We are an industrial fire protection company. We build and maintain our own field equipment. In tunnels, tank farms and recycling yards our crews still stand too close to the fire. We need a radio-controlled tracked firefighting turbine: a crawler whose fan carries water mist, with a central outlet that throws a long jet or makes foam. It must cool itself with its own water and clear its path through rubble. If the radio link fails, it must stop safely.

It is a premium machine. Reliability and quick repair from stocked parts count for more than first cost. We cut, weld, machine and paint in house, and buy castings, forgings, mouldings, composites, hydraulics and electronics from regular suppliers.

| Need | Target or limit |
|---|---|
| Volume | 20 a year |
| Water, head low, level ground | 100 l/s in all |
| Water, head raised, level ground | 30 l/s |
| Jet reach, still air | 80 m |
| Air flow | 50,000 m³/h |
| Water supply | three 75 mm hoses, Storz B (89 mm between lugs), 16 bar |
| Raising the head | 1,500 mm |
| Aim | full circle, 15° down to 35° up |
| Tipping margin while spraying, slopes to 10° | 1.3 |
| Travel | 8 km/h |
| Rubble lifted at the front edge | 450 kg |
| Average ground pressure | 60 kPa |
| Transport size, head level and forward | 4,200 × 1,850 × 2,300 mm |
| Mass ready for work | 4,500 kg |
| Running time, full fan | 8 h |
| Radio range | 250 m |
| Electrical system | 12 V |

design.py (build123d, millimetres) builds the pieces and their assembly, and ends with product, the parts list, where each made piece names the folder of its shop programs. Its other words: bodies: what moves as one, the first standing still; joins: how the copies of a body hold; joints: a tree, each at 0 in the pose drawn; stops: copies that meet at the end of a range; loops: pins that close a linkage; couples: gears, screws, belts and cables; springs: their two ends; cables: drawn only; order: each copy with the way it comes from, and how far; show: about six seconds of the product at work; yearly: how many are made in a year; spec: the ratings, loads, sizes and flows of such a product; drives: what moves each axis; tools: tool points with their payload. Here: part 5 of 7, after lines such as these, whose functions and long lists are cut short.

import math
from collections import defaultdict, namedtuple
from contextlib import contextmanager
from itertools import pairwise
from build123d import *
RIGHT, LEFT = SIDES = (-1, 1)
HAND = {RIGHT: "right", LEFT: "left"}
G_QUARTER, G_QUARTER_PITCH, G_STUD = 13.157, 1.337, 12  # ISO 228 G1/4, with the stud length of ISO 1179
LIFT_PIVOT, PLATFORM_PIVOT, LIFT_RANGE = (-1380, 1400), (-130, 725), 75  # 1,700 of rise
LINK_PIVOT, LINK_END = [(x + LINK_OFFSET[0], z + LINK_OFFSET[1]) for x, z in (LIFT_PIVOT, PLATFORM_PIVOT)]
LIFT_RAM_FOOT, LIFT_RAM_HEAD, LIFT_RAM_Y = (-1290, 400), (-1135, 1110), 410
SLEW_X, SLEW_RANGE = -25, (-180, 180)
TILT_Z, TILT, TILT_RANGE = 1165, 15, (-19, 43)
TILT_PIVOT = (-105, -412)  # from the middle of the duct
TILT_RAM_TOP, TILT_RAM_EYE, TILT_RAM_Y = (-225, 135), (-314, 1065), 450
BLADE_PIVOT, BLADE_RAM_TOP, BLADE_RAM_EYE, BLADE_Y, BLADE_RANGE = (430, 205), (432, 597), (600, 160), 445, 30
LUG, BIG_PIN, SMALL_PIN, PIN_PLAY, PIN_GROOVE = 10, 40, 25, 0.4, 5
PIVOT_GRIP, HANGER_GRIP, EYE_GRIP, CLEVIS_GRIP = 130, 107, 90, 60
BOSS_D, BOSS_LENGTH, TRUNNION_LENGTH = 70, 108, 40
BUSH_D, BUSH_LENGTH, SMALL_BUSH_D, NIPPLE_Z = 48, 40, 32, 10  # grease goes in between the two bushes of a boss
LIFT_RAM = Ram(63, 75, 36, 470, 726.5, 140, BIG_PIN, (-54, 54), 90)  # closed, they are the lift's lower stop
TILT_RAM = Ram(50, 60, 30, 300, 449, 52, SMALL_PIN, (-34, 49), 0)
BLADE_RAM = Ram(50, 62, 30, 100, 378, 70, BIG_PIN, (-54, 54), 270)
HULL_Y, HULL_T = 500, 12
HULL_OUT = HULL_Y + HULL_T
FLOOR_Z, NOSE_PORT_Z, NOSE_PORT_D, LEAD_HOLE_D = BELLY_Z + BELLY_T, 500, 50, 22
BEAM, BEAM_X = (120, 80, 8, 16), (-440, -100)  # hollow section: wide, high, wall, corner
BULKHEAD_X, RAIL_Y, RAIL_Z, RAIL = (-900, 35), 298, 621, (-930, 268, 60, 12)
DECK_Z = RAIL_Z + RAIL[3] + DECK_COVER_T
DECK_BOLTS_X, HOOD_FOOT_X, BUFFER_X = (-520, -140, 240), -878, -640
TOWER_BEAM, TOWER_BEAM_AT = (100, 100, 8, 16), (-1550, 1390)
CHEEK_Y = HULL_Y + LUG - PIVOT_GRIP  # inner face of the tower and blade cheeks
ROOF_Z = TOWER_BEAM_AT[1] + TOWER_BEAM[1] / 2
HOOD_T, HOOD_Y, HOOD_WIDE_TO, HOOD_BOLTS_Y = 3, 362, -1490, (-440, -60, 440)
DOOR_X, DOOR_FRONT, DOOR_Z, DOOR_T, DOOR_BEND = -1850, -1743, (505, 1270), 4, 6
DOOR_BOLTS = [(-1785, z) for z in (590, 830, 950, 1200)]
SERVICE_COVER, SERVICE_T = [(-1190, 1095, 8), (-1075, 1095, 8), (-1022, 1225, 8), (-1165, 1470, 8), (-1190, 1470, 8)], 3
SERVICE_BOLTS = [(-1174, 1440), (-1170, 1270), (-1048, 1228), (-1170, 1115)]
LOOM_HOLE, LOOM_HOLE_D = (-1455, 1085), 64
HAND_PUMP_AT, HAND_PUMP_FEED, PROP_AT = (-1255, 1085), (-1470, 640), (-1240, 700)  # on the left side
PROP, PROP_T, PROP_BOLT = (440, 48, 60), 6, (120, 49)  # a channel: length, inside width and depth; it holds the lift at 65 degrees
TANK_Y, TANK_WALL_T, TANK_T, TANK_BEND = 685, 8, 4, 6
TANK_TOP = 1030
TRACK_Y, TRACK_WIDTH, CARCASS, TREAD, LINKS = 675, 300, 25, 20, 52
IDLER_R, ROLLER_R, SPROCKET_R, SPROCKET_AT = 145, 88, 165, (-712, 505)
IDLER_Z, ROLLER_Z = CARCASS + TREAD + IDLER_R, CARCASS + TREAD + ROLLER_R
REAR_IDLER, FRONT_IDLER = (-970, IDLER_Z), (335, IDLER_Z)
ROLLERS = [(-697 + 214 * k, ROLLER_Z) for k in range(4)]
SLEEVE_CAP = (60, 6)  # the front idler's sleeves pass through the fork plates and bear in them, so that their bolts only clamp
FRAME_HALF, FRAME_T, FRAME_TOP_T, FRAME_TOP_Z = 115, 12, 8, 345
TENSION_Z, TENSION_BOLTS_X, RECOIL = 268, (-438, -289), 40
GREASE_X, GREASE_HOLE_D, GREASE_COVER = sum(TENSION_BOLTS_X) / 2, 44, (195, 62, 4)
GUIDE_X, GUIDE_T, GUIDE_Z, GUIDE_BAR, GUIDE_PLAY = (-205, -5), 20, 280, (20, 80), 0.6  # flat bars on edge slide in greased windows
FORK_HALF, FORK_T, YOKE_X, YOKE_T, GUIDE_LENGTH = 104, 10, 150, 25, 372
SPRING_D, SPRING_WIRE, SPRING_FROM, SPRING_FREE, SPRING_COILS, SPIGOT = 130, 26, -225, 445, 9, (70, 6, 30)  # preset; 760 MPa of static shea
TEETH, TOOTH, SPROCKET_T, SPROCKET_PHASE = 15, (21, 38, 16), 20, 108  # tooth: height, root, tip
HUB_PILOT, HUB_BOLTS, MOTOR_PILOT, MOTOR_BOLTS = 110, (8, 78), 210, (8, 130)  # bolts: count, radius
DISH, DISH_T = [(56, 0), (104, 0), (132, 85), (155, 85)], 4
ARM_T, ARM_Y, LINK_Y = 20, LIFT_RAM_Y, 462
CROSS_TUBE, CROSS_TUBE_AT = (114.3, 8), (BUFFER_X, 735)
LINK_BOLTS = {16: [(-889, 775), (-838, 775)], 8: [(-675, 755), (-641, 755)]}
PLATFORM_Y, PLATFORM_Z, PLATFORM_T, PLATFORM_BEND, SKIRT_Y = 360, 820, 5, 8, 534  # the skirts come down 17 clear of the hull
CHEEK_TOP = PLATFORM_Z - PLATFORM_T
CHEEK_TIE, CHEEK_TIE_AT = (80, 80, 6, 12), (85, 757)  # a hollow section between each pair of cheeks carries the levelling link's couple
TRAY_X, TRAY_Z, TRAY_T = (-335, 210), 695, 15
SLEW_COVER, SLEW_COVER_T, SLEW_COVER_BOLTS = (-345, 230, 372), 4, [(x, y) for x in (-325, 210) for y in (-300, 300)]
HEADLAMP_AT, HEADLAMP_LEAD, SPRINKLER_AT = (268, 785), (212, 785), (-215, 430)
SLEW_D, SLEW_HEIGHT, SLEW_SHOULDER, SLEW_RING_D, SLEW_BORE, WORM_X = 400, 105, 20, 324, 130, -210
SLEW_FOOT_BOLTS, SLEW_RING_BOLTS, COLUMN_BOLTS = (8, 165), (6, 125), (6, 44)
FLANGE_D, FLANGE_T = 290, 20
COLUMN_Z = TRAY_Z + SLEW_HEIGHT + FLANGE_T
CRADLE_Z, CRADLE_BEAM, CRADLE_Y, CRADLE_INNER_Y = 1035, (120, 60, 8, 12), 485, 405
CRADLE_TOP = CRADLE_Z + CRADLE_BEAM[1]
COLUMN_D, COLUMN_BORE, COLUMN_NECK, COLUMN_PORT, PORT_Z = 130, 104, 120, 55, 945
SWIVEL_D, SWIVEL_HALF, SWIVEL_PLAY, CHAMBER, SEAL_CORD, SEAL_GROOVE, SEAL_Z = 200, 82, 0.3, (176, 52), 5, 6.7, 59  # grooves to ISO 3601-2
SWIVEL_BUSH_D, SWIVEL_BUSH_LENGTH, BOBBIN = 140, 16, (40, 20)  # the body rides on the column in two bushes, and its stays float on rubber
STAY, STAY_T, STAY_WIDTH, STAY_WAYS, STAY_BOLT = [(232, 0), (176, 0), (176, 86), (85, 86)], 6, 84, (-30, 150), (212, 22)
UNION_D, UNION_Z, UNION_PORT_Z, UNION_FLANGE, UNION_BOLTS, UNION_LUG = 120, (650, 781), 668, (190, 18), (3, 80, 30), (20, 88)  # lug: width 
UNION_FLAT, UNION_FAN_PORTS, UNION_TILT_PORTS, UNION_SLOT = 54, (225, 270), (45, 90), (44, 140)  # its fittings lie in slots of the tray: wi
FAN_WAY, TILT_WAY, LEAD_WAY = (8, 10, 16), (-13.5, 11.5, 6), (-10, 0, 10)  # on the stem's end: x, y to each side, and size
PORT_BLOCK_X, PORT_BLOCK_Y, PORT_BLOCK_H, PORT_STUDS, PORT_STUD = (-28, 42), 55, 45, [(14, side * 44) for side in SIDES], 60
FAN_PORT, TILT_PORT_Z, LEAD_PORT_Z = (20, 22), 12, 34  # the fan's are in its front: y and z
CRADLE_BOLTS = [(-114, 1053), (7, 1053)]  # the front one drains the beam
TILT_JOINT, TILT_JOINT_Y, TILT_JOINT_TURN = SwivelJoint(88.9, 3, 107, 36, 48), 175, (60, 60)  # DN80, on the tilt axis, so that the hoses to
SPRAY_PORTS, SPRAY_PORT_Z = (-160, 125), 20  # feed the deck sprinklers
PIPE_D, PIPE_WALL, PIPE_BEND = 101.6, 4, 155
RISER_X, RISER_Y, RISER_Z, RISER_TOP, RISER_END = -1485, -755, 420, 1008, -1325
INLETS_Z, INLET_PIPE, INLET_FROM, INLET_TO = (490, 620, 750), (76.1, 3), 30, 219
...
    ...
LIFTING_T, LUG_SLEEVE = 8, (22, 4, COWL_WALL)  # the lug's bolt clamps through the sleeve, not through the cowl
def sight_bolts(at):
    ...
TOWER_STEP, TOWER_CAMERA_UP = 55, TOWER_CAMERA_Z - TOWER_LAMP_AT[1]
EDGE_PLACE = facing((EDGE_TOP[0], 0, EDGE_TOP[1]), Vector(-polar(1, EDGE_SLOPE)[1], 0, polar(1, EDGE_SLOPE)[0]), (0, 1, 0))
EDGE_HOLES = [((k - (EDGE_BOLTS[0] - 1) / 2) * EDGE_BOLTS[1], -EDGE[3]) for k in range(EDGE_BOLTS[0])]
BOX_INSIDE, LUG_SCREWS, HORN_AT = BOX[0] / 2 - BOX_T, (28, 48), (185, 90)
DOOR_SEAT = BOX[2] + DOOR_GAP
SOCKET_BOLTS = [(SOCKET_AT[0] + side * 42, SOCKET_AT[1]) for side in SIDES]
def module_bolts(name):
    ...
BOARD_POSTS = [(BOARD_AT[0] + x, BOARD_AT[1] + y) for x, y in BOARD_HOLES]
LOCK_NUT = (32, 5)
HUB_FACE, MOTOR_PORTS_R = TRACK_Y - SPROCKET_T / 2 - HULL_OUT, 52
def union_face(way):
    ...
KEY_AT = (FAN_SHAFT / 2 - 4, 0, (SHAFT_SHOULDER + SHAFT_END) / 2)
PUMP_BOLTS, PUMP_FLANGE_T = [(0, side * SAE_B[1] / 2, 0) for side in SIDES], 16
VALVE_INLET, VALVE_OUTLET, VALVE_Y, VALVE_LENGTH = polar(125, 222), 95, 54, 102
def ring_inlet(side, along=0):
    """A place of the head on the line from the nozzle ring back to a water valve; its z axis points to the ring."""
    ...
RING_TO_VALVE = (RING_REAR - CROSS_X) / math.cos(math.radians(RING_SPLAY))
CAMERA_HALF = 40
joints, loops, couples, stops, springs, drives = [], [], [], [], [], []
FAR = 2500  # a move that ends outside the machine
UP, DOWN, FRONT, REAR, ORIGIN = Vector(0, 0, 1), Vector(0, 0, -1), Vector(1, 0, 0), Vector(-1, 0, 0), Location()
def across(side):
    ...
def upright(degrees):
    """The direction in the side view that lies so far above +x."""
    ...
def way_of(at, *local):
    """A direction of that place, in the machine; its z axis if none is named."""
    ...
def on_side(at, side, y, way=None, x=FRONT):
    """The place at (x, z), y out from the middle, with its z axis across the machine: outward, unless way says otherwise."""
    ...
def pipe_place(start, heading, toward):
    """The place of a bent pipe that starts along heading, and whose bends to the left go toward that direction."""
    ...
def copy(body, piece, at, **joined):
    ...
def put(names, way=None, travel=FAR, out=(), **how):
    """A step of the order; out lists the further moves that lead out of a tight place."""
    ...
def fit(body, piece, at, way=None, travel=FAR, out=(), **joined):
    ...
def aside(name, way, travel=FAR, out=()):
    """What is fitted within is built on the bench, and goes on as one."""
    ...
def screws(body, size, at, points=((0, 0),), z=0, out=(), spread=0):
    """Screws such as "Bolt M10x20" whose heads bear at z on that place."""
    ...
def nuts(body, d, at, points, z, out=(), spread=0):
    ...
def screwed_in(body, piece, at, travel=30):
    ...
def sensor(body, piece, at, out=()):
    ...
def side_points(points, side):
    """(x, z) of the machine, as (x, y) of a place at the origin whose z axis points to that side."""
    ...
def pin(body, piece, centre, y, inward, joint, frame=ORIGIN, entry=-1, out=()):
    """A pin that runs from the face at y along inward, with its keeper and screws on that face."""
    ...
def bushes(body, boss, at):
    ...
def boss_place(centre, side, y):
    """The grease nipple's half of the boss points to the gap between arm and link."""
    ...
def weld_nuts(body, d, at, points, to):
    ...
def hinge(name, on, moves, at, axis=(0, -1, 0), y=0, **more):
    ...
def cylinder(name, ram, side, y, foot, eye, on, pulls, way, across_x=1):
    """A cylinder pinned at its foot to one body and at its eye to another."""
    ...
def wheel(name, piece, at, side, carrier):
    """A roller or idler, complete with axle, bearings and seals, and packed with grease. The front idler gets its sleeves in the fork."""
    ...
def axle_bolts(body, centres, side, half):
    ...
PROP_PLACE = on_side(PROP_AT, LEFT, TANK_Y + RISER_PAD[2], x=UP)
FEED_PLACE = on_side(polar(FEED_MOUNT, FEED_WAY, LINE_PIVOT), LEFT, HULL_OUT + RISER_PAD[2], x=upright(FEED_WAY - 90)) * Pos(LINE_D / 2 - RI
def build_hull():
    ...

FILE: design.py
def build_undercarriage(side):
    hand, middle = HAND[side], Pos(0, side * TRACK_Y, 0)
    fork, sprocket_body = f"{hand} idler fork", f"{hand} sprocket"
    line = middle * Pos(0, 0, TENSION_Z)
    fit("frame", "Track adjuster", line * Rot(90 - 90 * side, 0, 0), across(-side), 15, [DOWN * 300])
    at = on_side((GREASE_X, TENSION_Z), side, TRACK_Y + FRAME_HALF + FRAME_T)
    fit("frame", "Grease cover", at, across(side), 100)
    screws("frame", "Bolt M16x40", at, [(x - GREASE_X, 0) for x in TENSION_BOLTS_X], GREASE_COVER[2])
    spring = fit("frame", "Recoil spring", line * facing((SPRING_FROM, 0, 0), FRONT), FRONT, 500)
    springs.append({"copy": spring, "from": ["frame", (SPRING_FROM, side * TRACK_Y, TENSION_Z)], "to": [fork, (YOKE_X, side * TRACK_Y, TENSION_Z)]})
    with aside(fork, FRONT, 600):
        yoke = fit(fork, "Fork yoke", line * Pos(YOKE_X, 0, 0))
        fit(fork, "Spring spigot", line * facing((YOKE_X, 0, 0), REAR), REAR, weld=[yoke])
        bars = {way: fit(fork, "Guide rod", middle * facing((YOKE_X, way * GUIDE_Y, GUIDE_Z), REAR, across(way)), REAR, weld=[yoke]) for way in (-side, side)}
        cheeks = [fit(fork, "Fork plate", middle * Pos(0, way * (FORK_HALF + FORK_T / 2), 0), across(way), weld=[yoke, bar]) for way, bar in bars.items()]
    nuts("frame", 20, line * facing((YOKE_X + YOKE_T, 0, 0), REAR), [(0, 0)], 0, [FRONT * FAR])
    with aside(f"{hand} front idler", FRONT, 400):
        idlers = {f"{hand} front idler": wheel(f"{hand} front idler", "Idler", FRONT_IDLER, side, fork)}
    for way in SIDES:
        at, seat = facing((FRONT_IDLER[0], side * TRACK_Y + way * SLEEVE_FROM, IDLER_Z), across(way)), FORK_HALF + FORK_T - SLEEVE_FROM
        fit(fork, "Idler sleeve", at, across(way), seat + 1, [DOWN * 150])
        screws(fork, "Black bolt M16x45", at, z=seat + SLEEVE_CAP[1])
    for name, piece, at in [(f"{hand} rear idler", "Idler", REAR_IDLER)] + [(f"{hand} roller {k}", "Roller", at) for k, at in enumerate(ROLLERS, 1)]:
        with aside(name, DOWN, 300):
            idlers[name] = wheel(name, piece, at, side, "frame")
    axle_bolts("frame", [REAR_IDLER, *ROLLERS], side, FRAME_HALF + FRAME_T)
    face = on_side(SPROCKET_AT, side, HULL_OUT)
    motor = [copy("frame", "Track motor", face), copy(sprocket_body, "Track motor hub", face)]
    put(motor, across(side), 600)
    screws("frame", "Bolt M16x35", on_side(SPROCKET_AT, side, HULL_Y, -side), circle_of(*MOTOR_BOLTS, 22.5), out=[across(-side) * 112, DOWN * 20, across(-side) * 150, UP * FAR])
    sprocket = fit(sprocket_body, "Sprocket", middle * Pos(SPROCKET_AT[0], 0, SPROCKET_AT[1]), across(side), 200)
    dish = face * Pos(0, 0, HUB_FACE + SPROCKET_T + DISH_T)
    fit(sprocket_body, "Sprocket dish", dish, across(side), 200)
    screws(sprocket_body, "Black bolt M16x50", dish, circle_of(*HUB_BOLTS))
    track = copy("frame", "Rubber track", middle)
    put([track], in_place="wound")  # an endless band, levered over the wheels while the adjuster is slack; it runs round them, but is listed with the frame
    hinge(f"{hand} track", "frame", sprocket_body, SPROCKET_AT, (0, 1, 0), side * TRACK_Y)
    joints.insert(0, {"name": f"{hand} recoil", "type": "slide", "on": "frame", "moves": fork, "at": (YOKE_X, side * TRACK_Y, TENSION_Z), "axis": (1, 0, 0), "range": [-RECOIL, 0]})
    stops.append({"joint": f"{hand} recoil", "at": -RECOIL, "between": [cheeks[0], f"Guide plate-{4 * len(springs) - 1}"]})
    stops.append({"joint": f"{hand} recoil", "at": 0, "between": [yoke, f"Nut M20-{len(springs)}"]})
    couples.extend({"follows": name, "drive": f"{hand} track", "between": [rim, sprocket], "belt": track} for name, rim in idlers.items())
    drives.append({"joint": f"{hand} track", "by": motor, "rated": 2300, "peak": 3300, "speed": 810, "brake": True})  # 590 cc at 250 and 350 bar


def build_power_pack():
    feet = [(x, side * MOUNT_Y) for x in MOUNTS_X for side in SIDES]
    saddle = Pos(BEAM_X[0], 0, PUMP_MOUNT_Z + MOUNT_H)
    for at in [Pos(x, y, MOUNT_Z) for x, y in feet] + [saddle * Pos(x, y, -MOUNT_H) for x, y in PUMP_MOUNTS]:
        screwed_in("frame", "Engine mount", at)
    for side in SIDES:
        at = Pos(BEAM_X[0], side * OIL_FILTER_Y, FLOOR_Z + BEAM[1])
        out = [across(-side) * 200, UP * FAR]
        fit("frame", "Oil filter", at, UP, 10, out)
        screws("frame", "Bolt M8x20", at, [(0, y) for y in OIL_FILTER_BOLTS], 12, [FRONT * 110, *out])
    at = Pos(BEAM_X[1], 0, FLOOR_Z + BEAM[1])
    fit("frame", "Valve bank", at, UP)
    screws("frame", "Bolt M8x20", at, VALVE_BANK_BOLTS, 12)
    sensor("frame", "Main fuse", facing((BULKHEAD_X[1] + LUG / 2, RAIL_Y, MAIN_FUSE_Z), FRONT, UP), [across(RIGHT) * 150, UP * FAR])
    at = Pos(BATTERY_X, 0, FLOOR_Z)
    fit("frame", "Battery", at, UP)
    fit("frame", "Battery strap", at * Pos(0, 0, LUG), UP)
    screws("frame", "Bolt M8x12", Pos(0, 0, FLOOR_Z + LUG), STRAP_BOLTS, STRAP_T)
    crank = Pos(CRANK[0], 0, CRANK[1])
    with aside("engine and pumps", UP, 210, [FRONT * 170, UP * FAR]):
        fit("frame", "Engine", crank)
        at = crank
        for piece, (length, _) in zip(("Track pump", "Fan pump", "Service pump"), PUMPS):
            fit("frame", piece, at, FRONT, 100)
            screws("frame", "Cap screw M12x35", at * facing((PUMP_FLANGE_T, 0, 0), FRONT, (0, 1, 0)), [(y, 0) for _, y, _ in PUMP_BOLTS])
            at *= Pos(length, 0, 0)
        fit("frame", "Pump saddle", saddle, DOWN, 100)
        screws("frame", "Bolt M10x20", saddle * Pos(0, 0, PUMP_SADDLE_H) * Rot(180, 0, 0), [(x, 0) for x in PUMP_SADDLE_BOLTS])
    screws("frame", "Bolt M12x30", Pos(0, 0, MOUNT_Z + MOUNT_H + ENGINE_FOOT_T), feet)
    screws("frame", "Bolt M12x20", saddle, PUMP_MOUNTS, PUMP_SADDLE_T)


def build_arms():
    cross, bosses, arms = fit("arms", "Cross tube", Pos(CROSS_TUBE_AT[0], 0, CROSS_TUBE_AT[1])), [], {}
    for side in SIDES:
        arms[side] = fit("arms", "Lift arm", Pos(0, side * ARM_Y, 0), across(side), weld=[cross])
        ends = [boss_place(at, side, y + PIVOT_GRIP / 2) for at, y in ((LIFT_PIVOT, CHEEK_Y), (PLATFORM_PIVOT, PLATFORM_Y))]
        bosses += [(fit("arms", "Pivot boss", at, across(side), 120, weld=[arms[side]]), at) for at in ends]
    for boss, at in bosses:
        bushes("arms", boss, at)
    for side in SIDES:
        fit("arms", "Clevis bush", on_side(LIFT_RAM_HEAD, side, ARM_Y), across(side), 30, press=[arms[side]])
    sensor("arms", "Angle sensor", on_side(ARM_SENSOR_AT, LEFT, CROSS_TUBE_HALF, RIGHT))
    hinge("lift", "frame", "arms", LIFT_PIVOT, range=[0, LIFT_RANGE], after=HOSE_OFF)


def build_link(side):
    link = f"{HAND[side]} link"
    plate = fit(link, "Levelling link", Pos(0, side * LINK_Y, 0))
    ends = [boss_place(at, side, y + PIVOT_GRIP / 2) for at, y in ((LINK_PIVOT, CHEEK_Y), (LINK_END, PLATFORM_Y))]
    for at, boss in [(at, fit(link, "Pivot boss", at, across(side), 120, weld=[plate])) for at in ends]:
        bushes(link, boss, at)
    for size, points in zip(("Black bolt M16x20", "Bolt M8x16"), LINK_BOLTS.values()):
        screws(link, size, on_side((0, 0), side, LINK_Y + ARM_T / 2), side_points(points, side))
    hinge(link, "frame", link, LINK_PIVOT, y=side * LINK_Y)
    loops.append({"between": [link, "platform"], "at": (LINK_END[0], side * LINK_Y, LINK_END[1]), "axis": (0, 1, 0)})


def build_lift():
    with aside("lift linkage", FRONT * 0.2 + UP):
        build_arms()
        for side in SIDES:
            with aside(f"{HAND[side]} link", across(side)):
                build_link(side)
        build_platform()
    for side in SIDES:
        pin("frame", "Pivot pin", LINK_PIVOT, side * CHEEK_Y, side, "link", entry=1)
        pin("frame", "Pivot pin", LIFT_PIVOT, side * CHEEK_Y, side, "lift", entry=1)
        pin(f"{HAND[side]} lift rod", "Clevis pin", LIFT_RAM_HEAD, side * (LIFT_RAM_Y - CLEVIS_GRIP / 2), side, polar(1, slope_of(LIFT_RAM_FOOT, LIFT_RAM_HEAD)))


STUB_COUPLING = Pos(LINE_END[0], STUB_COUPLING_Y, LINE_END[1])


def build_platform():
    with aside("platform", UP):
        tray = fit("platform", "Platform tray", Pos(0, 0, TRAY_Z))
        cheeks = [fit("platform", "Inner platform cheek", Pos(0, side * (PLATFORM_Y + LUG / 2), 0), across(side), weld=[tray]) for side in SIDES]
        for side, inner in zip(SIDES, list(cheeks)):
            tie = fit("platform", "Cheek tie", Pos(CHEEK_TIE_AT[0], side * (PLATFORM_Y + PIVOT_GRIP / 2), CHEEK_TIE_AT[1]), across(side), weld=[inner])
            cheeks.append(fit("platform", "Outer platform cheek", Pos(0, side * (PLATFORM_Y + PIVOT_GRIP - LUG / 2), 0), across(side), weld=[tie]))
        deck = fit("platform", "Platform deck", ORIGIN, UP, weld=cheeks)
        weld_nuts("platform", 8, Pos(0, 0, CHEEK_TOP), SLEW_COVER_BOLTS, deck)
        with aside("platform pipe", across(LEFT)):
            pipe = fit("platform", "Platform pipe", on_side(LINE_END, LEFT, JOINT_Y, RIGHT, DOWN), weld=[deck])
            fit("platform", "Groove nipple", pipe_place((LINE_END[0], STUB_COUPLING_Y + GROOVE_GAP / 2, LINE_END[1]), across(LEFT), UP), across(RIGHT), weld=[pipe, cheeks[1]])
        at = facing((LINE_END[0], LINE_DRAIN_Y, LINE_END[1] - LINE_D / 2 + LINE_WALL + 1), DOWN, FRONT)
        fit("platform", "Drain socket", at, DOWN, weld=[pipe])
        screwed_in("platform", "Drain cock", at * Pos(0, 0, DRAIN_SOCKET[2]))
        seat = Pos(SLEW_X, 0, TRAY_Z)
        slew = [copy("platform", "Slew drive", seat), copy("cradle", "Slew ring", seat)]
        put(slew, UP)
        screws("platform", "Bolt M16x40", seat * Rot(180, 0, 0), circle_of(*SLEW_FOOT_BOLTS, 22.5), TRAY_T)
        at = Pos(*HEAD_VALVE_AT, TRAY_Z)
        fit("platform", "Head valve block", at, UP)
        screws("platform", "Bolt M8x20", at, HEAD_VALVE_BOLTS, 8)
        sensor("platform", "IO module", Pos(*PLATFORM_IO_AT, TRAY_Z))
        for side in SIDES:
            fit("platform", "Lead grommet", on_side(HEADLAMP_LEAD, side, SKIRT_Y - COWL_WALL), across(side), 50)
            fit("platform", "Headlamp", on_side(HEADLAMP_AT, side, SKIRT_Y), across(side), 50)
            screws("platform", "Bolt M10x16", on_side(HEADLAMP_AT, side, SKIRT_Y - PLATFORM_T, -side))
            fit("platform", "Deck sprinkler", Pos(SPRINKLER_AT[0], side * SPRINKLER_AT[1], PLATFORM_Z) * Rot(0, 0, 90 - 90 * side), UP, 80)
            nuts("platform", 10, ORIGIN, [(SPRINKLER_AT[0], side * SPRINKLER_AT[1])], CHEEK_TOP)
    for side in SIDES:
        pin("platform", "Pivot pin", PLATFORM_PIVOT, side * PLATFORM_Y, side, "platform", out=[UP * FAR])
        pin("platform", "Pivot pin", LINK_END, side * PLATFORM_Y, side, "link end", out=[DOWN * FAR])
    fit("platform", "Coupling base", STUB_COUPLING * Rot(180, 0, 0), DOWN, 10, [across(RIGHT) * 45, UP * FAR], clamp=["Groove nipple-1", "Stub elbow-1"])
    with aside("slew cover", UP):
        weld_nuts("platform", 8, Pos(0, 0, PLATFORM_Z), STAY_BOLTS, fit("platform", "Slew cover", Pos(0, 0, PLATFORM_Z)))
        put([copy("platform", "Bobbin", Pos(*at, PLATFORM_Z + SLEW_COVER_T)) for at in STAY_BOLTS], UP, 30)
    screws("platform", "Bolt M8x16", Pos(0, 0, PLATFORM_Z + SLEW_COVER_T), SLEW_COVER_BOLTS)
    hinge("level", "arms", "platform", PLATFORM_PIVOT)
    hinge("slew", "platform", "cradle", (SLEW_X, TRAY_Z + SLEW_HEIGHT), (0, 0, 1), range=list(SLEW_RANGE))
    drives.append({"joint": "slew", "by": slew, "rated": 3000, "peak": 4500, "speed": 12, "brake": True})  # 120 N m of motor, 62:1 at 40%; the brake is the worm, which locks itself


def close_coupling(body, at, pipes, travel=100, out=()):
    """The cap of a grooved coupling, and its bolts."""
    fit(body, "Coupling cap", at, way_of(at), travel, out, clamp=pipes)
    screws(body, "Bolt M10x30", at, HALF_BOLTS, HALF_LUG[2], out and [way_of(at) * 70, *out])


def camlock(body, end, at, pipe, **more):
    """An adaptor that is welded to the pipe, with an end of the short hose on it; that end, once it is off, stays behind when the platform rises."""
    halves = [copy(body, "Camlock adaptor", at, weld=[pipe]), copy(end, "Camlock coupler", at * Pos(0, 0, CAMLOCK_NECK))]
    put(halves, way_of(at))
    joints.append({"name": end, "type": "slide", "on": "frame", "moves": end, "at": tuple(at.position), "axis": tuple(way_of(at)), "range": [0, HOSE_OFF[end]],
                   "comes_out": True, "holds_by": halves, **more})
    return halves[1], at * Pos(0, 0, CAMLOCK_NECK + COUPLER_LENGTH)


def tilt_joint(side, beam):
    """A swivel joint on the tilt axis, with its elbow turned toward the water valve."""
    y = TILT_JOINT_Y + TILT_JOINT.bend + JOINT_NECK
    inlet = in_head(CROSS_X + VALVE_INLET[0], VALVE_INLET[1])
    mouth = (SLEW_X, side * (y + TILT_JOINT.length), TILT_Z)
    put([copy("cradle", "Tilt joint", on_side((SLEW_X, TILT_Z), side, y, x=UP), weld=[beam]),
         copy("head", "Tilt elbow", pipe_place(mouth, across(side), upright(slope_of((SLEW_X, TILT_Z), inlet))))], UP)


def build_cradle():
    foot, swivel, block, stay_z = Pos(SLEW_X, 0, COLUMN_Z), Pos(SLEW_X, 0, PORT_Z), Pos(SLEW_X, 0, CRADLE_TOP), PLATFORM_Z + SLEW_COVER_T + BOBBIN[1]
    with aside("cradle", UP):
        beam = fit("cradle", "Cradle beam", Pos(CRADLE_BEAM_AT[0], 0, CRADLE_BEAM_AT[1]))
        column = fit("cradle", "Column", foot, DOWN, weld=[beam])
        fit("cradle", "Conduit", foot, DOWN, weld=[beam, column])
        for side in SIDES:
            for piece, y in (("Inner cradle cheek", CRADLE_INNER_Y), ("Outer cradle cheek", CRADLE_Y)):
                fit("cradle", piece, Pos(0, side * (y + LUG / 2), 0), across(side), weld=[beam])
            tilt_joint(side, beam)
            screws("cradle", "Bolt M10x12", on_side((0, 0), side, CRADLE_Y + LUG), side_points(CRADLE_BOLTS, side))
        put([copy("cradle", "Weld stud", block * Pos(*at), weld=[beam]) for at in PORT_STUDS], UP, 30)
        with aside("swivel", DOWN, 250):
            body = fit("platform", "Swivel body", swivel)
            coupler, tail = camlock("platform", "front hose end", facing((SLEW_X, -SWIVEL_CAMLOCK_Y, PORT_Z), across(RIGHT), UP), body, loose=True)
            elbow = fit("front hose end", "Swivel elbow", pipe_place(tail.position, across(RIGHT), REAR), across(RIGHT), weld=[coupler])
            fit("front hose end", "Hose ferrule", facing((ELBOW_TO, ELBOW_Y, PORT_Z), REAR), REAR, weld=[elbow])
            end = Vector(SLEW_X, SWIVEL_D / 2, STUB_Z) + STUB_WAY * (SWIVEL_STUB[2] - STUB_INSIDE)
            stub = fit("platform", "Swivel stub", facing(end, -STUB_WAY, STUB_WAY.cross(FRONT)), STUB_WAY, weld=[body])
            fit("platform", "Stub elbow", pipe_place((SLEW_X, STUB_COUPLING_Y - GROOVE_GAP / 2, LINE_END[1]), across(RIGHT), UP), STUB_WAY, weld=[stub])
            for way in STAY_WAYS:
                at = Pos(SLEW_X, 0, stay_z) * Rot(0, 0, way)
                fit("platform", "Swivel stay", at, way_of(at, 1, 0, 0), weld=[body])
            for way in SPRAY_PORTS:
                screwed_in("platform", "Hose tail", swivel * Rot(0, 0, way) * facing((SWIVEL_D / 2, 0, SPRAY_PORT_Z), FRONT))
            for end in SIDES:
                fit("platform", "Swivel seal", swivel * Pos(0, 0, end * SEAL_Z), UP * end, 40)
                fit("platform", "Swivel bush", swivel * Pos(0, 0, end * (SWIVEL_HALF - SWIVEL_BUSH_LENGTH / 2)), UP * end, 30, press=[body])
        fit("cradle", "Column flange", foot, DOWN)
        screws("cradle", "Bolt M16x45", foot * Rot(180, 0, 0), circle_of(*COLUMN_BOLTS), FLANGE_T)
        put([copy("platform", "Rotary union", Pos(SLEW_X, 0, 0)), copy("cradle", "Union stem", Pos(SLEW_X, 0, 0))], DOWN, 400)
        screws("cradle", "Bolt M10x30", foot * Rot(180, 0, 0), [(x, -y) for x, y in circle_of(*UNION_BOLTS)], FLANGE_T + UNION_FLANGE[1])
        for piece, ways in (("Oil adaptor", UNION_FAN_PORTS), ("Hose tail", UNION_TILT_PORTS)):
            for way in ways:
                screwed_in("platform", piece, Pos(SLEW_X, 0, 0) * union_face(way))
        with aside("port block", UP):
            fit("cradle", "Port block", block)
            for side in SIDES:
                screwed_in("cradle", "Oil adaptor", block * facing((PORT_BLOCK_X[1], side * FAN_PORT[0], FAN_PORT[1]), FRONT, across(LEFT)))
                screwed_in("cradle", "Hose tee", block * on_side((TILT_WAY[0], TILT_PORT_Z), side, PORT_BLOCK_Y, x=REAR))
            screwed_in("cradle", "Block plug", block * on_side((LEAD_WAY[0], LEAD_PORT_Z), LEFT, PORT_BLOCK_Y))
        nuts("cradle", 10, block * Rot(180, 0, 0), PORT_STUDS, -PORT_BLOCK_H)
    screws("cradle", "Black bolt M16x50", foot, circle_of(*SLEW_RING_BOLTS), out=[UP * FAR], spread=250)
    screws("platform", "Bolt M8x16", Pos(0, 0, stay_z + STAY_T), STAY_BOLTS)
    close_coupling("platform", STUB_COUPLING, ["Groove nipple-1", "Stub elbow-1"], 120, [FRONT * FAR])  # flexible, so that the swivel's body can follow the column

def head_at(x, way=1, z=0):
    """A place on the duct's axis whose z axis points forward (1) or back (-1), and whose x axis is up."""
    return HEAD * facing((x, 0, z), (way, 0, 0), (0, 0, 1))


AHEAD, ABOVE = way_of(HEAD, 1, 0, 0), way_of(HEAD)
BELL_PLACE = HEAD * INLET_PLANE.offset(DUCT_T).location
OUTLET_PLACE = HEAD * Plane.XZ.location * Pos(OUTLET_FROM, 0, 0)
FLOW_PLACE = HEAD * Pos(FLOW_X, 0, FLOW_BOSS_Z)


def oil_port(x, y, z):
    return HEAD * facing((x, y, z), (0, y, z), Vector(-0.4, 0, 0) + Vector(0, -z, y).normalized())


def build_duct():
    casing = fit("head", "Duct casing", HEAD)
    with aside("motor carrier", -AHEAD):
        pod = fit("head", "Motor pod", head_at(POD_X[0]))
        fit("head", "Pod ring", head_at(POD_X[0], -1), -AHEAD, weld=[pod])
        for k in range(VANES):
            at = HEAD * Rot(360 * k / VANES, 0, 0)
            fit("head", "Vane", at, way_of(at), weld=[pod, casing])
    pipe = fit("head", "Cross pipe", HEAD * Pos(CROSS_X, 0, 0), across(RIGHT), weld=[casing])
    outlet = fit("head", "Outlet pipe", OUTLET_PLACE, AHEAD, weld=[pipe])
    fit("head", "Jet flange", head_at(JET_X, z=BARREL_Z), AHEAD, weld=[outlet])
    fit("head", "Sensor boss", FLOW_PLACE, ABOVE, 30, weld=[outlet])
    for port in OIL_PORTS:
        fit("head", "Oil boss", oil_port(*port), way_of(oil_port(*port)), weld=[casing])
    cone = fit("head", "Outlet cone", head_at(MOUTH_X, -1), AHEAD, weld=[casing])
    bell = fit("head", "Inlet bell", BELL_PLACE, -AHEAD, weld=[casing])
    fit("head", "Cowl collar", HEAD, ABOVE + AHEAD * 0.3, weld=[bell])
    fit("head", "Keel", HEAD, -ABOVE, weld=[casing, cone])
    fit("head", "Ring holder", head_at(RING_REAR, -1), AHEAD, weld=[cone])
    for side in SIDES:
        fit("head", "Valve flange", HEAD * Pos(CROSS_X, side * (CROSS_Y + VALVE_FLANGE[1] / 2), 0), across(side), weld=[pipe])
        fit("head", "Duct saddle", HEAD * Rot(0, 0, 90 - 90 * side), across(side), weld=[casing])
        for at in BRACKET_POSTS:
            fit("head", "Bracket post", HEAD * bracket_post(side, at)[0], across(side), weld=[casing])
        fit("head", "Cowl stay", HEAD * cowl_stay(side)[0], across(side), weld=[cone])
    for lead in DUCT_LEADS:
        at = HEAD * facing(lead, (0, *lead[1:]), FRONT)
        screwed_in("head", "Cable gland", at * Pos(0, 0, DUCT_T))
        fit("head", "Gland nut", at * Pos(0, 0, -0.05) * Rot(180, 0, 0), -way_of(at), 80, [AHEAD * FAR])
    fit("head", "Flow sensor", FLOW_PLACE * Pos(0, 0, FLOW_BOSS[1]), ABOVE, 130, [AHEAD * FAR])


def build_fan():
    for port in OIL_PORTS:
        at = oil_port(*port) * Rot(180, 0, 0) * Pos(0, 0, OIL_BOSS[1] / 2)
        fit("head", "Oil adaptor", at, way_of(at), 60, [-AHEAD * FAR])
    face, hub = head_at(FAN_MOTOR_X, -1), head_at(ROTOR_X, -1)
    with aside("fan motor", -AHEAD):
        motor = [copy("head", "Fan motor", face), copy("rotor", "Fan shaft", face)]
        put(motor)
        fit("head", "Fan motor plate", face, -AHEAD, 100)
        screws("head", "Bolt M10x25", face, circle_of(*FAN_BOLTS, 45), FAN_PLATE_T)
        fit("rotor", "Fan key", face * Pos(*KEY_AT), ABOVE, 20)
    screws("head", "Bolt M10x25", face, circle_of(*POD_BOLTS), FAN_PLATE_T)
    with aside("rotor", -AHEAD):
        fit("rotor", "Fan hub", hub)
        for k in range(BLADES):
            fit("rotor", "Fan blade", hub * Rot(0, 0, 360 * k / BLADES) * Pos(0, 0, HUB_T + ROOT_T / 2), -AHEAD, 200)
        fit("rotor", "Fan clamp", hub * Pos(0, 0, HUB_T + ROOT_T), -AHEAD, 100)
        screws("rotor", "Bolt M8x30", hub, ROOT_BOLTS, HUB_T + ROOT_T + CLAMP_T)
    fit("rotor", "Shaft washer", hub * Pos(0, 0, HUB_PAD[1]), -AHEAD, 200)
    screws("rotor", "Bolt M10x25", hub, z=HUB_PAD[1] + WASHER_T)
    hinge("fan", "head", "rotor", hub.position, -AHEAD)
    drives.append({"joint": "fan", "by": motor, "rated": 100, "peak": 150, "speed": 14400})  # 28 cc at 230 bar: 25 kW at 2,400 rpm
    back = way_of(BELL_PLACE)
    with aside("guard", back):
        rim = fit("head", "Guard rim", BELL_PLACE * Pos(0, 0, BELL_DEPTH))
        ribs = [fit("head", "Guard rib", BELL_PLACE * Rot(0, 0, 360 * k / GUARD_RIBS) * Pos(RIB_START[0], 0, RIB_START[1]) * Rot(90, 0, 0), back, weld=[rim])
                for k in range(GUARD_RIBS)]
        fit("head", "Guard centre", BELL_PLACE * Pos(0, 0, RIB_START[1] + RIB_WIRE / 2), back, weld=ribs)
        for k in range(GUARD_RINGS, 0, -1):  # resistance-welded at each crossing
            fit("head", f"Guard ring {k}", BELL_PLACE * Pos(0, 0, guard_ring(k)[1]), back, weld=ribs)
    screws("head", "Bolt M6x16", BELL_PLACE, circle_of(*RIM_BOLTS, 22.5), BELL_DEPTH + GUARD_RIM[1])
    nuts("head", 6, BELL_PLACE, circle_of(*RIM_BOLTS, 22.5), BELL_DEPTH - DUCT_T, spread=FAR)


def build_nozzles():
    holder, jet = head_at(RING_REAR, -1), head_at(JET_X, z=BARREL_Z)
    with aside("nozzle ring", AHEAD):
        ring = fit("head", "Nozzle ring", head_at(NOSE_X - RING_SECTION[1] / 2, -1))
        put([copy("head", "Pipe socket", head_at(NOSE_X, -1) * Pos(*at), weld=[ring]) for at in NOZZLE_PLACES], AHEAD, 30)
        for side in SIDES:
            at = HEAD * ring_inlet(side, RING_STUB[2])
            fit("head", "Weld nipple", at * Rot(180, 0, 0), -way_of(at), weld=[fit("head", "Ring stub", at, -way_of(at), weld=[ring])])
        for k in range(RING_BOLTS[0]):
            at = holder * Rot(0, 0, 45 + 360 * k / RING_BOLTS[0]) * Pos(RING_BOLTS[1], 0, 0)
            fit("head", "Ring tab", at, way_of(at, 1, 0, 0), weld=[ring])
        fit("head", "Pipe socket", holder * Pos(*RING_SENSOR_AT, -G_STUD), -AHEAD, 30, weld=[ring])
        screwed_in("head", "Pressure sensor", holder * Pos(*RING_SENSOR_AT))
    screws("head", "Bolt M8x16", holder, circle_of(*RING_BOLTS, 45), RING_HOLDER[1], spread=FAR)
    fit("head", "Nose ring", head_at(NOSE_X, -1), AHEAD)
    put([copy("head", "Mist nozzle", head_at(NOSE_X + NOSE_T) * Pos(*at)) for at in NOZZLE_PLACES], AHEAD, 30)
    with aside("foam generator", AHEAD):
        cup = fit("head", "Air cup", jet * Pos(0, 0, CUP_T))
        barrel = fit("head", "Foam barrel", HEAD * Pos(0, 0, BARREL_Z), AHEAD, weld=[cup])
        fit("head", "Jet", jet * Pos(0, 0, CUP_T), AHEAD)
        with aside("mesh pack", AHEAD):
            screen = fit("head", "Foam screen", head_at(SCREEN_X, z=BARREL_Z), weld=[barrel])
            fit("head", "Foam mesh", head_at(SCREEN_X, -1, BARREL_Z), -AHEAD, 50, weld=[screen])
        fit("head", "Barrel rim", head_at(BARREL_X[1] - RIM_WIRE / 2, z=BARREL_Z), AHEAD, weld=[barrel])
        fit("head", "Flange seal", jet * Pos(0, 0, SEAL_ROOM / 2), -AHEAD, 30)
    screws("head", "Bolt M10x25", jet * Rot(180, 0, 0), circle_of(*JET_BOLTS, 45), JET_FLANGE[1], spread=FAR)
    for port in OIL_PORTS:
        screwed_in("head", "Oil elbow", oil_port(*port) * Pos(0, 0, OIL_BOSS[1] / 2))
    for side in SIDES:
        y = CROSS_Y + VALVE_FLANGE[1]
        fit("head", "Flange seal", HEAD * on_side((CROSS_X, 0), side, y + SEAL_ROOM / 2), across(side), 30)
        fit("head", f"{HAND[side].title()} water valve", HEAD * Pos(CROSS_X, side * y, 0), across(side), 200)
        screws("head", "Bolt M10x25", HEAD * on_side((CROSS_X, 0), side, y + 12), side_points(circle_of(*VALVE_BOLTS, 45), side))
        for at in (ring_inlet(side, RING_STUB[2] + RING_NIPPLE) * Rot(180, 0, 0), ring_inlet(side, RING_TO_VALVE - VALVE_OUTLET)):
            screwed_in("head", "Ring hose end", HEAD * at)


def build_side_frame(side):
    outer = HEAD * on_side((0, 0), side, SIDE_FRAME_Y + SIDE_FRAME_T)
    middle, inner_y = HEAD * Pos(0, side * (SIDE_FRAME_Y + SIDE_FRAME_T / 2), 0), SIDE_FRAME_Y + SIDE_FRAME_T - HANGER_GRIP
    with aside(f"{HAND[side]} side frame", across(side), 400):
        frame = fit("head", "Side frame", middle)
        block = fit("head", "Hanger block", HEAD * Pos(HANGER_BLOCK_AT[0], side * (SIDE_FRAME_Y - HANGER_GAP / 2), HANGER_BLOCK_AT[1]), across(-side), weld=[frame])
        fit("head", "Ram hanger", HEAD * Pos(0, side * (inner_y + LUG / 2), 0), across(-side), weld=[block])
        fit("head", "Shoulder bar", HEAD * pod_face(SHOULDER, side, 0, SHOULDER_Y) * Pos(0, 0, -COWL_WALL), ABOVE, weld=[frame])
        at = HEAD * on_side(TILT_PIVOT, side, CRADLE_Y + LUG + 2 + TRUNNION_LENGTH / 2)
        fit("head", "Trunnion bush", at, across(side), BUSH_LENGTH + 5, press=[fit("head", "Trunnion boss", at, across(side), 60, weld=[frame])])
        sensor("head", "Angle sensor" if side == RIGHT else "IO module", HEAD * on_side(HEAD_MODULE_AT, side, SIDE_FRAME_Y, -side))
        if side == RIGHT:
            sensor("head", "Camera switch", HEAD * on_side(CAMERA_SWITCH_AT, side, SIDE_FRAME_Y, -side))
        screws("head", "Bolt M10x12", outer, side_points(SIDE_FRAME_BOLTS, side))
    screws("head", "Bolt M12x30", outer, side_points(SADDLE_BOLTS, side))
    nuts("head", 12, outer, side_points(SADDLE_BOLTS, side), -SIDE_FRAME_T - SADDLE_T, [AHEAD * -215, across(side) * FAR])
    ram = cylinder("Tilt", TILT_RAM, side, TILT_RAM_Y, in_head(*TILT_RAM_TOP), TILT_RAM_EYE, "head", "cradle", -ABOVE - AHEAD * 0.325, side)
    pin("head", "Hanger pin", TILT_RAM_TOP, side * (SIDE_FRAME_Y + SIDE_FRAME_T), -side, "hanger", HEAD)
    fit("head", "Stay bracket", middle, across(side), 200)
    screws("head", "Black bolt M16x40", outer, side_points(BRACKET_POSTS[1:], side))
    fit("head", "Strut", middle * Pos(0, side * (SIDE_FRAME_T + STRUT_T) / 2, 0), across(side), 200)
    screws("head", "Bolt M16x45", outer, side_points(BRACKET_POSTS[:1], side), STRUT_T)
    screws("head", "Bolt M12x20", outer, side_points([STRUT_FOOT], side), STRUT_T)
    return ram


def cowl_screw(d, at):
    fit("head", f"Limiter M{d}", at, way_of(at), 15)
    screws("head", f"Button screw M{d}x16", at, z=LIMITER_T)


def build_cowl():
    inside = Pos(0, 0, -COWL_WALL) * Rot(180, 0, 0)
    with aside("cowl", ABOVE):
        fit("head", "Cowl", HEAD)
        for side in SIDES:
            fit("head", "Lead grommet", HEAD * camera_lead(side) * Pos(0, 0, -COWL_WALL), way_of(HEAD * camera_lead(side)), 50)
            at = HEAD * lamp_place(side)
            fit("head", "Cowl lamp", at * Pos(LAMP_X, 0, 0), way_of(at), 100)
            for y in LAMP_BOLTS_Y:
                cowl_screw(6, at * inside * Pos(LAMP_X, y))
            fit("head", "Lamp hood", at, way_of(at), 100)
            for way in SIDES:
                screws("head", "Button screw M6x12", at * facing((LAMP_X, way * LAMP_HOOD[3], LAMP_HOOD[4] / 2), across(way)))
            with aside(f"{HAND[side]} cowl camera", ABOVE, 200):
                fit("head", f"{HAND[side].title()} camera bracket", HEAD)
                sights = [("Camera", CAMERA_AT, CAMERA_HALF)] + [("Thermal imager", IMAGER_AT, 0)] * (side == RIGHT)
                for piece, (x, z), half in sights:
                    fit("head", piece, HEAD * Pos(x, side * (CAMERA_LEG_Y + SIGHT_T + half), z), across(side), 100)
                    screws("head", "Button screw M6x12", HEAD * on_side((x, z), side, CAMERA_LEG_Y, -side), sight_bolts((0, 0)))
            for x in CAMERA_FOOT_X:
                cowl_screw(6, HEAD * pod_face(SHOULDER, side, x, CAMERA_FOOT_Y) * inside)
    for side in SIDES:
        cowl_screw(8, HEAD * pod_face(SHOULDER, side, COWL_BOLT_X, SHOULDER_Y))
        cowl_screw(8, HEAD * pod_face(TAPER, side, COWL_STAY_AT[0], z=COWL_STAY_AT[1]))
        at = HEAD * pod_face(SHOULDER, side, LIFTING_X, SHOULDER_Y) * Rot(0, 0, 90 - 90 * side)
        fit("head", "Lug sleeve", at * Pos(0, 0, -COWL_WALL), way_of(at), 30)
        fit("head", "Lifting lug", at, way_of(at), 100)
        screws("head", "Black bolt M12x25", at, z=LIFTING_T)


def build_head():
    with aside("head", UP):
        build_duct()
        build_fan()
        build_nozzles()
        rams = [build_side_frame(side) for side in SIDES]
    for side in SIDES:
        pin("cradle", "Pivot pin", (SLEW_X, TILT_Z), side * CRADLE_INNER_Y, side, "tilt", entry=1, out=[AHEAD * FAR])
        pin("cradle", "Eye pin", TILT_RAM_EYE, side * CRADLE_INNER_Y, side, "tilt eye", entry=1, out=[REAR * 150, across(side) * FAR])
    build_cowl()
    hinge("tilt", "cradle", "head", (SLEW_X, TILT_Z), range=[angle - TILT for angle in TILT_RANGE])
    drives.append({"joint": "tilt", "by": rams[0], "rated": 5000, "peak": 9000, "speed": 8, "brake": True})  # both cylinders, pulling at 180 bar on 0.21 m at the least


def build_blade():
    inner_y = BLADE_Y - EYE_GRIP / 2
    with aside("blade", FRONT):
        beam = fit("blade", "Blade beam", Pos(BLADE_BEAM_AT[0], 0, BLADE_BEAM_AT[1]))
        board, bosses = fit("blade", "Mouldboard", ORIGIN, FRONT, weld=[beam]), []
        for side in SIDES:
            fit("blade", "Blade end", Pos(0, side * (BLADE_HALF + BLADE_END_T / 2), 0), across(side), weld=[beam, board])
            fit("blade", "Fork lug", Pos(0, side * FORK_LUG_Y, 0), UP, weld=[board])
            plates = [fit("blade", "Push plate", Pos(0, side * BLADE_Y + way * (EYE_GRIP - PUSH_T) / 2, 0), REAR, weld=[beam]) for way in SIDES]
            at = on_side(BLADE_PIVOT, side, BLADE_Y)
            bosses.append((fit("blade", "Pivot boss", at, across(side), 120, weld=plates), at))
        put([copy("blade", "Blade rib", Pos(0, (a + b) / 2, 0), weld=[beam, board]) for (a, _), (b, _) in pairwise(EDGE_HOLES)], DOWN + REAR * 0.1, 200)
        for boss, at in bosses:
            bushes("blade", boss, at)
        fit("blade", "Wear edge", EDGE_PLACE, way_of(EDGE_PLACE), 100)
        screws("blade", "Black bolt M12x35", EDGE_PLACE, EDGE_HOLES, EDGE[1])
        nuts("blade", 12, EDGE_PLACE, EDGE_HOLES, -BLADE_T)
    for side in SIDES:
        pin("frame", "Pivot pin", BLADE_PIVOT, side * CHEEK_Y, side, "blade", out=[(FRONT + UP) * FAR])
        ram = cylinder("Blade", BLADE_RAM, side, BLADE_Y, BLADE_RAM_TOP, BLADE_RAM_EYE, "frame", "blade", FRONT + UP)
        pin("frame", "Pivot pin", BLADE_RAM_TOP, side * CHEEK_Y, side, "blade top", out=[FRONT * FAR])
        pin("blade", "Eye pin", BLADE_RAM_EYE, side * inner_y, side, "blade eye")
    hinge("blade", "frame", "blade", BLADE_PIVOT, range=[0, BLADE_RANGE])
    drives.append({"joint": "blade", "by": ram, "rated": 5000, "peak": 6400, "speed": 15, "brake": True})  # both cylinders, pulling at 180 bar on 0.14 m at the least


RISER_PLACE = facing((RISER_X, RISER_Y, RISER_Z), across(LEFT), UP)


def build_manifold():
    mounts = [on_side((RISER_BOLT_X, z), RIGHT, TANK_Y + RISER_PAD[2]) for z in RISER_MOUNTS_Z]
    with aside("manifold", across(RIGHT)):
        riser, foot = fit("frame", "Riser", RISER_PLACE), Pos(RISER_X, RISER_Y, RISER_Z)
        fit("frame", "Riser cap", foot, DOWN, weld=[riser])
        low, *stubs = [fit("frame", piece, facing((RISER_X - INLET_FROM, RISER_Y, z), REAR), REAR, weld=[riser]) for piece, z in zip(("Short inlet stub", "Long inlet stub", "Inlet stub"), INLETS_Z)]
        tee = fit("frame", "Weld tee", Pos(CROSSOVER_AT[0], RISER_Y, CROSSOVER_AT[1]), REAR, weld=[low])
        for stub, z, more in zip((tee, *stubs), INLETS_Z, (0, INLET_STAGGER, 0)):
            fit("frame", "Storz coupling", facing((RISER_X - INLET_TO - more, RISER_Y, z), REAR, UP), REAR, weld=[stub])
        crossover = fit("frame", "Crossover", on_side(CROSSOVER_AT, LEFT, RISER_Y + TEE_ARM), across(LEFT), weld=[tee])
        fit("frame", "Groove nipple", pipe_place((CROSSOVER_AT[0], FEED_COUPLING_Y - GROOVE_GAP / 2, CROSSOVER_AT[1]), across(RIGHT), UP), across(LEFT), weld=[crossover])
        fit("frame", "Cover post", facing((RISER_X + PIPE_D / 2, RISER_Y, COVER_POST_Z), FRONT), FRONT, weld=[riser])
        bend = fit("frame", "Riser bend", RISER_PLACE * Pos(RISER_LENGTH, 0, 0), UP, weld=[riser])
        coupler, tail = camlock("frame", "rear hose end", facing((RISER_END, RISER_Y, RISER_TOP), FRONT, across(LEFT)), bend)
        fit("rear hose end", "Hose ferrule", tail, FRONT, weld=[coupler])
        for at in mounts:
            fit("frame", "Riser bracket", at, FRONT, weld=[riser])
        screwed_in("frame", "Drain cock", foot * Pos(0, 0, -RISER_CAP_T) * Rot(180, 0, 0))
        for piece, (x, way, _), look in zip(("Pressure gauge", "Riser sprinkler"), RISER_HOLES[-2:], (Vector(0, -GAUGE_WAY.Z, GAUGE_WAY.Y), FRONT)):
            at = RISER_PLACE * facing(Vector(x, 0, 0) + way * SOCKET_R, way, look)
            fit("frame", "Pipe socket", at * Pos(0, 0, -G_STUD), way_of(at), weld=[riser])
            screwed_in("frame", piece, at)
    for at in mounts:
        screws("frame", "Bolt M10x25", at, [(0, y) for y in RISER_PAD_BOLTS], RISER_ANGLE[1])
    fit("frame", "Manifold cover", ORIGIN, across(RIGHT))
    for z, way in ((MANIFOLD_LOW, DOWN), (MANIFOLD_HIGH, UP)):
        screws("frame", "Bolt M8x12", facing((COVER_LUG_X, COVER_BOLT_Y, z), way))
    screws("frame", "Bolt M8x16", facing((MANIFOLD_COVER[2][0], RISER_Y, COVER_POST_Z), FRONT))
    x, y, z = HOSE_SWITCH_AT
    screwed_in("frame", "Hose switch", facing((x, y + LUG / 2, TANK_TOP + z), across(LEFT)), 55)


def build_lift_line():
    out, (x, z), coupling = across(LEFT), LINE_PIVOT, Vector(CROSSOVER_AT[0], FEED_COUPLING_Y, CROSSOVER_AT[1])
    first, last = [upright(slope_of(*pair)) for pair in (LINE_CORNERS[:2], LINE_CORNERS[:-3:-1])]
    with aside("lift line", out):
        start = pipe_place((x, JOINT_Y, z), -out, upright(FEED_WAY))
        feed = fit("frame", "Feed pipe", start)
        elbow = fit("frame", "Feed elbow", pipe_place(coupling + out * (GROOVE_GAP / 2), out, -upright(FEED_WAY)), upright(FEED_WAY), weld=[feed])
        fit("frame", "Riser bracket", FEED_PLACE, way_of(FEED_PLACE, 1, 0, 0), weld=[feed])
        with aside("lift pipe", out):
            pipe = fit("lift pipe", "Lift pipe", facing(Vector(x, LINE_Y, z) + first * JOINT_LEG, -out, first))
            for body, at, way, inlet in (("frame", LINE_PIVOT, first, feed), ("platform", LINE_END, last, "Platform pipe-1")):
                mouth = (at[0], JOINT_Y + LINE_JOINT.length, at[1])
                put([copy(body, "Line joint", on_side(at, LEFT, JOINT_Y), weld=[inlet]), copy("lift pipe", "Line elbow", pipe_place(mouth, out, way), weld=[pipe])], -way, 100)
    screws("frame", "Bolt M10x25", FEED_PLACE, [(0, y) for y in RISER_PAD_BOLTS], RISER_ANGLE[1])
    fit("frame", "Coupling base", facing(coupling, DOWN, FRONT), DOWN, clamp=["Groove nipple-2", elbow])
    close_coupling("frame", Pos(coupling), ["Groove nipple-2", elbow])
    hinge("lift pipe", "frame", "lift pipe", LINE_PIVOT, y=LINE_Y)
    loops.append({"between": ["lift pipe", "platform"], "at": (LINE_END[0], LINE_Y, LINE_END[1]), "axis": (0, 1, 0)})


def build_rescue_kit():
    at = on_side(HAND_PUMP_AT, LEFT, HULL_OUT)
    fit("frame", "Hand pump", at, across(LEFT))
    screws("frame", "Bolt M8x20", at, sensor_bolts(), 8, [across(LEFT) * FAR])
    fit("frame", "Lift prop", PROP_PLACE * Rot(0, 0, 90), across(LEFT))
    screws("frame", "Bolt M10x20", PROP_PLACE, [(0, y) for y in RISER_PAD_BOLTS], PROP_T)
    screws("frame", "Bolt M8x60", PROP_PLACE * facing((PROP[1] / 2 + PROP_T, *PROP_BOLT), FRONT))


BOX_PLACE = on_side(BOX_AT, RIGHT, HULL_OUT + BOX_PLATE_T)
PANEL_PLACE = BOX_PLACE * Pos(0, 0, PANEL_Z + PANEL[2])


def box_end_place(at, way):
    return BOX_PLACE * facing((at[0], way * BOX[1] / 2, at[1]), (0, way, 0), FRONT)

def build_control_box():
    out = across(RIGHT)
    with aside("control box", out):
        casing = fit("frame", "Box shell", BOX_PLACE)
        for piece, way in (("Box top", 1), ("Box floor", -1)):
            fit("frame", piece, BOX_PLACE * Pos(0, way * (BOX[1] - BOX_END_T) / 2, 0), UP * way, weld=[casing])
        top, floor = box_end_place(AERIAL_AT, 1), box_end_place(GLAND_AT, -1)
        fit("frame", "Aerial", top, UP, 30)
        nuts("frame", 10, top, [(0, 0)], -BOX_END_T)
        fit("frame", "Round plug", floor, DOWN, 30)
        fit("frame", "Plug nut", floor * Pos(0, 0, -BOX_END_T - LOCK_NUT[1]), UP, 20)
        socket = box_end_place(SOCKET_AT, -1)
        fit("frame", "Loom plug", socket, DOWN, 100)
        screws("frame", "Cap screw M5x12", socket * Rot(180, 0, 0), [(x - SOCKET_AT[0], 0) for x, _ in SOCKET_BOLTS], BOX_END_T)
    put([copy("frame", "Panel spacer", BOX_PLACE * Pos(*at, BOX_T)) for at in BOX_BOLTS], out, 250)
    with aside("control panel", out, 400):
        fit("frame", "Box panel", BOX_PLACE * Pos(0, 0, PANEL_Z))
        for name, (at, _) in MODULES.items():
            fit("frame", name, PANEL_PLACE * Pos(*at), out, 100)
            screws("frame", "Cap screw M5x12", PANEL_PLACE, module_bolts(name), 4)
        put([copy("frame", "Board standoff", PANEL_PLACE * Pos(*at)) for at in BOARD_POSTS], out, 20)
        fit("frame", "Driver board", PANEL_PLACE * Pos(*BOARD_AT, BOARD_STANDOFF), out, 100)
        screws("frame", "Cap screw M3x6", PANEL_PLACE, BOARD_POSTS, BOARD_STANDOFF + BOARD[2])
    screws("frame", "Bolt M8x30", PANEL_PLACE, BOX_BOLTS)
    wall = BOX_PLACE * facing((-BOX[0] / 2, 0, 0), REAR, (0, 0, 1))
    fit("frame", "Sounder", wall * Pos(*HORN_AT[::-1]), REAR, 100)
    screws("frame", "Bolt M10x16", wall * Pos(*HORN_AT[::-1]) * Rot(180, 0, 0), z=BOX_T, out=[out * FAR])
    for k, (x, y) in enumerate(LOCKS, 1):
        at = BOX_PLACE * Pos(x, y, DOOR_SEAT) * Rot(0, 0, 180 * (x > 0))
        with aside(f"lock lug {k}", out):
            weld_nuts("frame", 10, at * Pos(0, 0, -LOCK_LUG[2]), [(0, 0)], fit("frame", "Lock lug", at))
        screws("frame", "Button screw M6x8", at * facing((abs(x) - BOX[0] / 2, 0, 0), REAR, DOWN), [(z, 0) for z in LUG_SCREWS])
    door = BOX_PLACE * Pos(0, 0, DOOR_SEAT)
    with aside("box door", out):
        lid = fit("frame", "Box door", door)
        fit("frame", "Door gasket", door * Pos(0, 0, -GASKET_T), -out, 50, glue=[lid])
    screws("frame", "Button screw M10x16", door, LOCKS[:2], BOX_T)
    screws("frame", "Black button screw M10x16", door, LOCKS[2:], BOX_T)  # in place of hinges
    screwed_in("frame", "Flasher", on_side(FLASHER_AT, RIGHT, HULL_OUT + BOX_PLATE_T))


def build_tower_fittings():
    for side in SIDES:
        at = on_side(TOWER_LAMP_AT, side, HULL_OUT, x=FRONT * -side)
        with aside(f"{HAND[side]} tower camera", across(side), 200):
            fit("frame", "Tower bracket", at)
            fit("frame", "Camera", Pos(TOWER_LAMP_AT[0], side * (HULL_OUT + TOWER_STEP + SIGHT_T + CAMERA_HALF), TOWER_CAMERA_Z) * Rot(0, 0, 180), across(side), 100)
            screws("frame", "Button screw M6x12", at * Pos(0, TOWER_CAMERA_UP, TOWER_STEP) * Rot(180, 0, 0), sight_bolts((0, 0)))
        fit("frame", "Tower lamp", at * Pos(0, 0, SIGHT_T), across(side), 200)
        screws("frame", "Bolt M10x30", on_side((0, 0), side, HULL_Y, -side), side_points(TOWER_LAMP_HOLES, -side))
        sensor("frame", "IO module", on_side(TOWER_IO_AT, side, HULL_Y, -side))
        fit("frame", "Loom grommet", on_side(LOOM_HOLE, side, HULL_Y), across(side), 200)
        fit("frame", "Service cover", Pos(0, side * (HULL_OUT + SERVICE_T / 2), 0), UP, 500)
        screws("frame", "Bolt M8x12", on_side((0, 0), side, HULL_OUT + SERVICE_T), side_points(SERVICE_BOLTS, side))


def build_engine_bay():
    for piece, y in BEAM_UNITS.items():
        sensor("frame", piece, facing((TOWER_BEAM_AT[0] - TOWER_BEAM[0] / 2, y, TOWER_BEAM_AT[1]), REAR, across(LEFT)))
    top = Pos(CRANK[0], 0, CRANK[1] + ENGINE_TOP)
    for side, piece in zip(SIDES, ("Air filter", "Silencer")):
        fit("frame", piece, top, FRONT, 800)
        screws("frame", "Bolt M10x20", top, [(x, side * 35) for x in FILTER_BOLTS_X], 6)
    with aside("cooler", REAR):
        fit("frame", "Cooler", Pos(COOLER_X, 0, 0))
        fit("frame", "Fan shroud", Pos(COOLER_X, 0, 0), FRONT, 100)
        for z, way in zip(COOLER_Z, (DOWN, UP)):
            screws("frame", "Bolt M6x12", facing((COOLER_X, 0, z), way, FRONT), SHROUD_BOLTS, SHROUD_T)
    screws("frame", "Bolt M10x16", facing((COOLER_X - 5, 0, 0), REAR, across(RIGHT)), COOLER_BOLTS)
    with aside("hood", UP):
        fit("frame", "Hood", ORIGIN)
        for piece, at in (("Stop button", STOP_AT), ("Isolator", ISOLATOR_AT), ("Jump socket", JUMP_AT)):
            fit("frame", piece, Pos(*at, ROOF_Z + HOOD_T), UP, 100)
            screws("frame", "Cap screw M5x12", Pos(*at, ROOF_Z) * Rot(180, 0, 0), [(0, y) for y in SWITCH_BOLTS])
    screws("frame", "Bolt M8x12", Pos(TOWER_BEAM_AT[0], 0, ROOF_Z + HOOD_T), [(0, y) for y in HOOD_BOLTS_Y])
    screws("frame", "Bolt M8x20", Pos(HOOD_FOOT_X, 0, DECK_Z + HOOD_T), [(0, side * RAIL_Y) for side in SIDES])
    fit("frame", "Rain cap", top * Pos(TAIL_PIPE_AT[0] - CRANK[0], SILENCER_Y, TAIL_PIPE[1]), UP, 100, clamp=["Silencer-1"])
    fit("frame", "Rear door", ORIGIN, REAR)
    for side in SIDES:
        screws("frame", "Black bolt M10x16", on_side((0, 0), side, HULL_OUT + DOOR_T), side_points(DOOR_BOLTS, side))


def build_machine():
    build_hull()
    for side in SIDES:
        build_undercarriage(side)
    for side in SIDES:
        ram = cylinder("Lift", LIFT_RAM, side, LIFT_RAM_Y, LIFT_RAM_FOOT, LIFT_RAM_HEAD, "frame", "arms", Vector(0.22, 0, 1))
        pin("frame", "Pivot pin", LIFT_RAM_FOOT, side * (LIFT_RAM_Y - PIVOT_GRIP / 2), side, "foot", out=[UP * FAR])
    drives.append({"joint": "lift", "by": ram, "rated": 24000, "peak": 33000, "speed": 6, "brake": True})  # both cylinders, pushing at 180 bar on 0.3 m at the least
    build_power_pack()
    deck = Pos(0, 0, DECK_Z)
    fit("frame", "Deck cover", deck, UP)
    fit("frame", "Deck hatch", deck, UP)
    screws("frame", "Bolt M8x16", deck, [(x, side * RAIL_Y) for x in DECK_BOLTS_X for side in SIDES])
    for side in SIDES:
        screwed_in("frame", "Lift buffer", deck * Pos(BUFFER_X, side * RAIL_Y, 0))
    for stage in (build_lift, build_tower_fittings, build_engine_bay, build_blade, build_cradle, build_head, build_manifold, build_rescue_kit, build_lift_line, build_control_box):
        stage()


build_machine()


# ======== Materials, finishes and what is bought ========

RED, BLACK, WHITE = "#b0161e paint", "#1c1d20 paint", "#f2f2ee paint"
S355, S235, STAINLESS, SHEET_AL, BAR_AL = "structural steel S355", "mild steel S235", "stainless steel 304", "aluminium 5052-H32", "aluminium 6061-T6"
MADE = {
    (S355, RED): ["Right hull side", "Left hull side", "Belly", "Bulkhead", "Rear track beam", "Front track beam", "Deck rail", "Tower beam", "Tower cheek", "Blade cheek", "Ram lug",
                  "Front engine post", "Rear engine post", "Post cap", "Cooler strip", "Box plate", "Battery tray", "Riser pad", "Cover lug", "Switch lug", "Lift arm", "Levelling link", "Cross tube",
                  "Pivot boss", "Platform tray", "Inner platform cheek", "Outer platform cheek", "Cheek tie", "Stay bracket", "Strut", "Lift prop"],
    (S235, RED): ["Deck cover", "Deck hatch", "Oil neck", "Hood", "Rear door", "Service cover", "Tank wall", "Tank roof", "Tank floor", "Tank sleeve", "Platform deck", "Slew cover"],
    (S355, BLACK): ["Inner frame plate", "Outer frame plate", "Frame top", "Guide plate", "Abutment", "Fork plate", "Fork yoke", "Guide rod", "Spring spigot", "Axle seat", "Hull ring",
                    "Column flange", "Side frame", "Ram hanger", "Hanger block", "Shoulder bar", "Trunnion boss", "Mouldboard", "Blade beam", "Blade rib", "Blade end", "Push plate", "Fork lug"],
    (S235, BLACK): ["Motor plate", "Pump saddle", "Fan shroud", "Grease cover", "Sprocket dish", "Battery strap", "Lifting lug", "Guard rim", "Guard rib", "Guard centre", *(f"Guard ring {k + 1}" for k in range(GUARD_RINGS)),
                    "Box shell", "Box top", "Box floor", "Lock lug", "Box door"],
    (S235, "zinc steel"): ["Large keeper", "Small keeper"],
    (S355, "zinc steel"): ["Port block"],
    ("ductile iron", BLACK): ["Roller", "Idler"],
    ("alloy steel 42CrMo4", "steel"): ["Wheel axle", "Idler axle"],
    ("hardened shaft steel", "chrome"): ["Pivot pin", "Hanger pin", "Eye pin", "Clevis pin"],
    ("wear steel 450 HB", BLACK): ["Sprocket", "Wear edge"],
    ("spring steel", "blackened steel"): ["Recoil spring"],
    ("phosphor bronze", "bronze"): ["Pivot bush", "Swivel bush"],
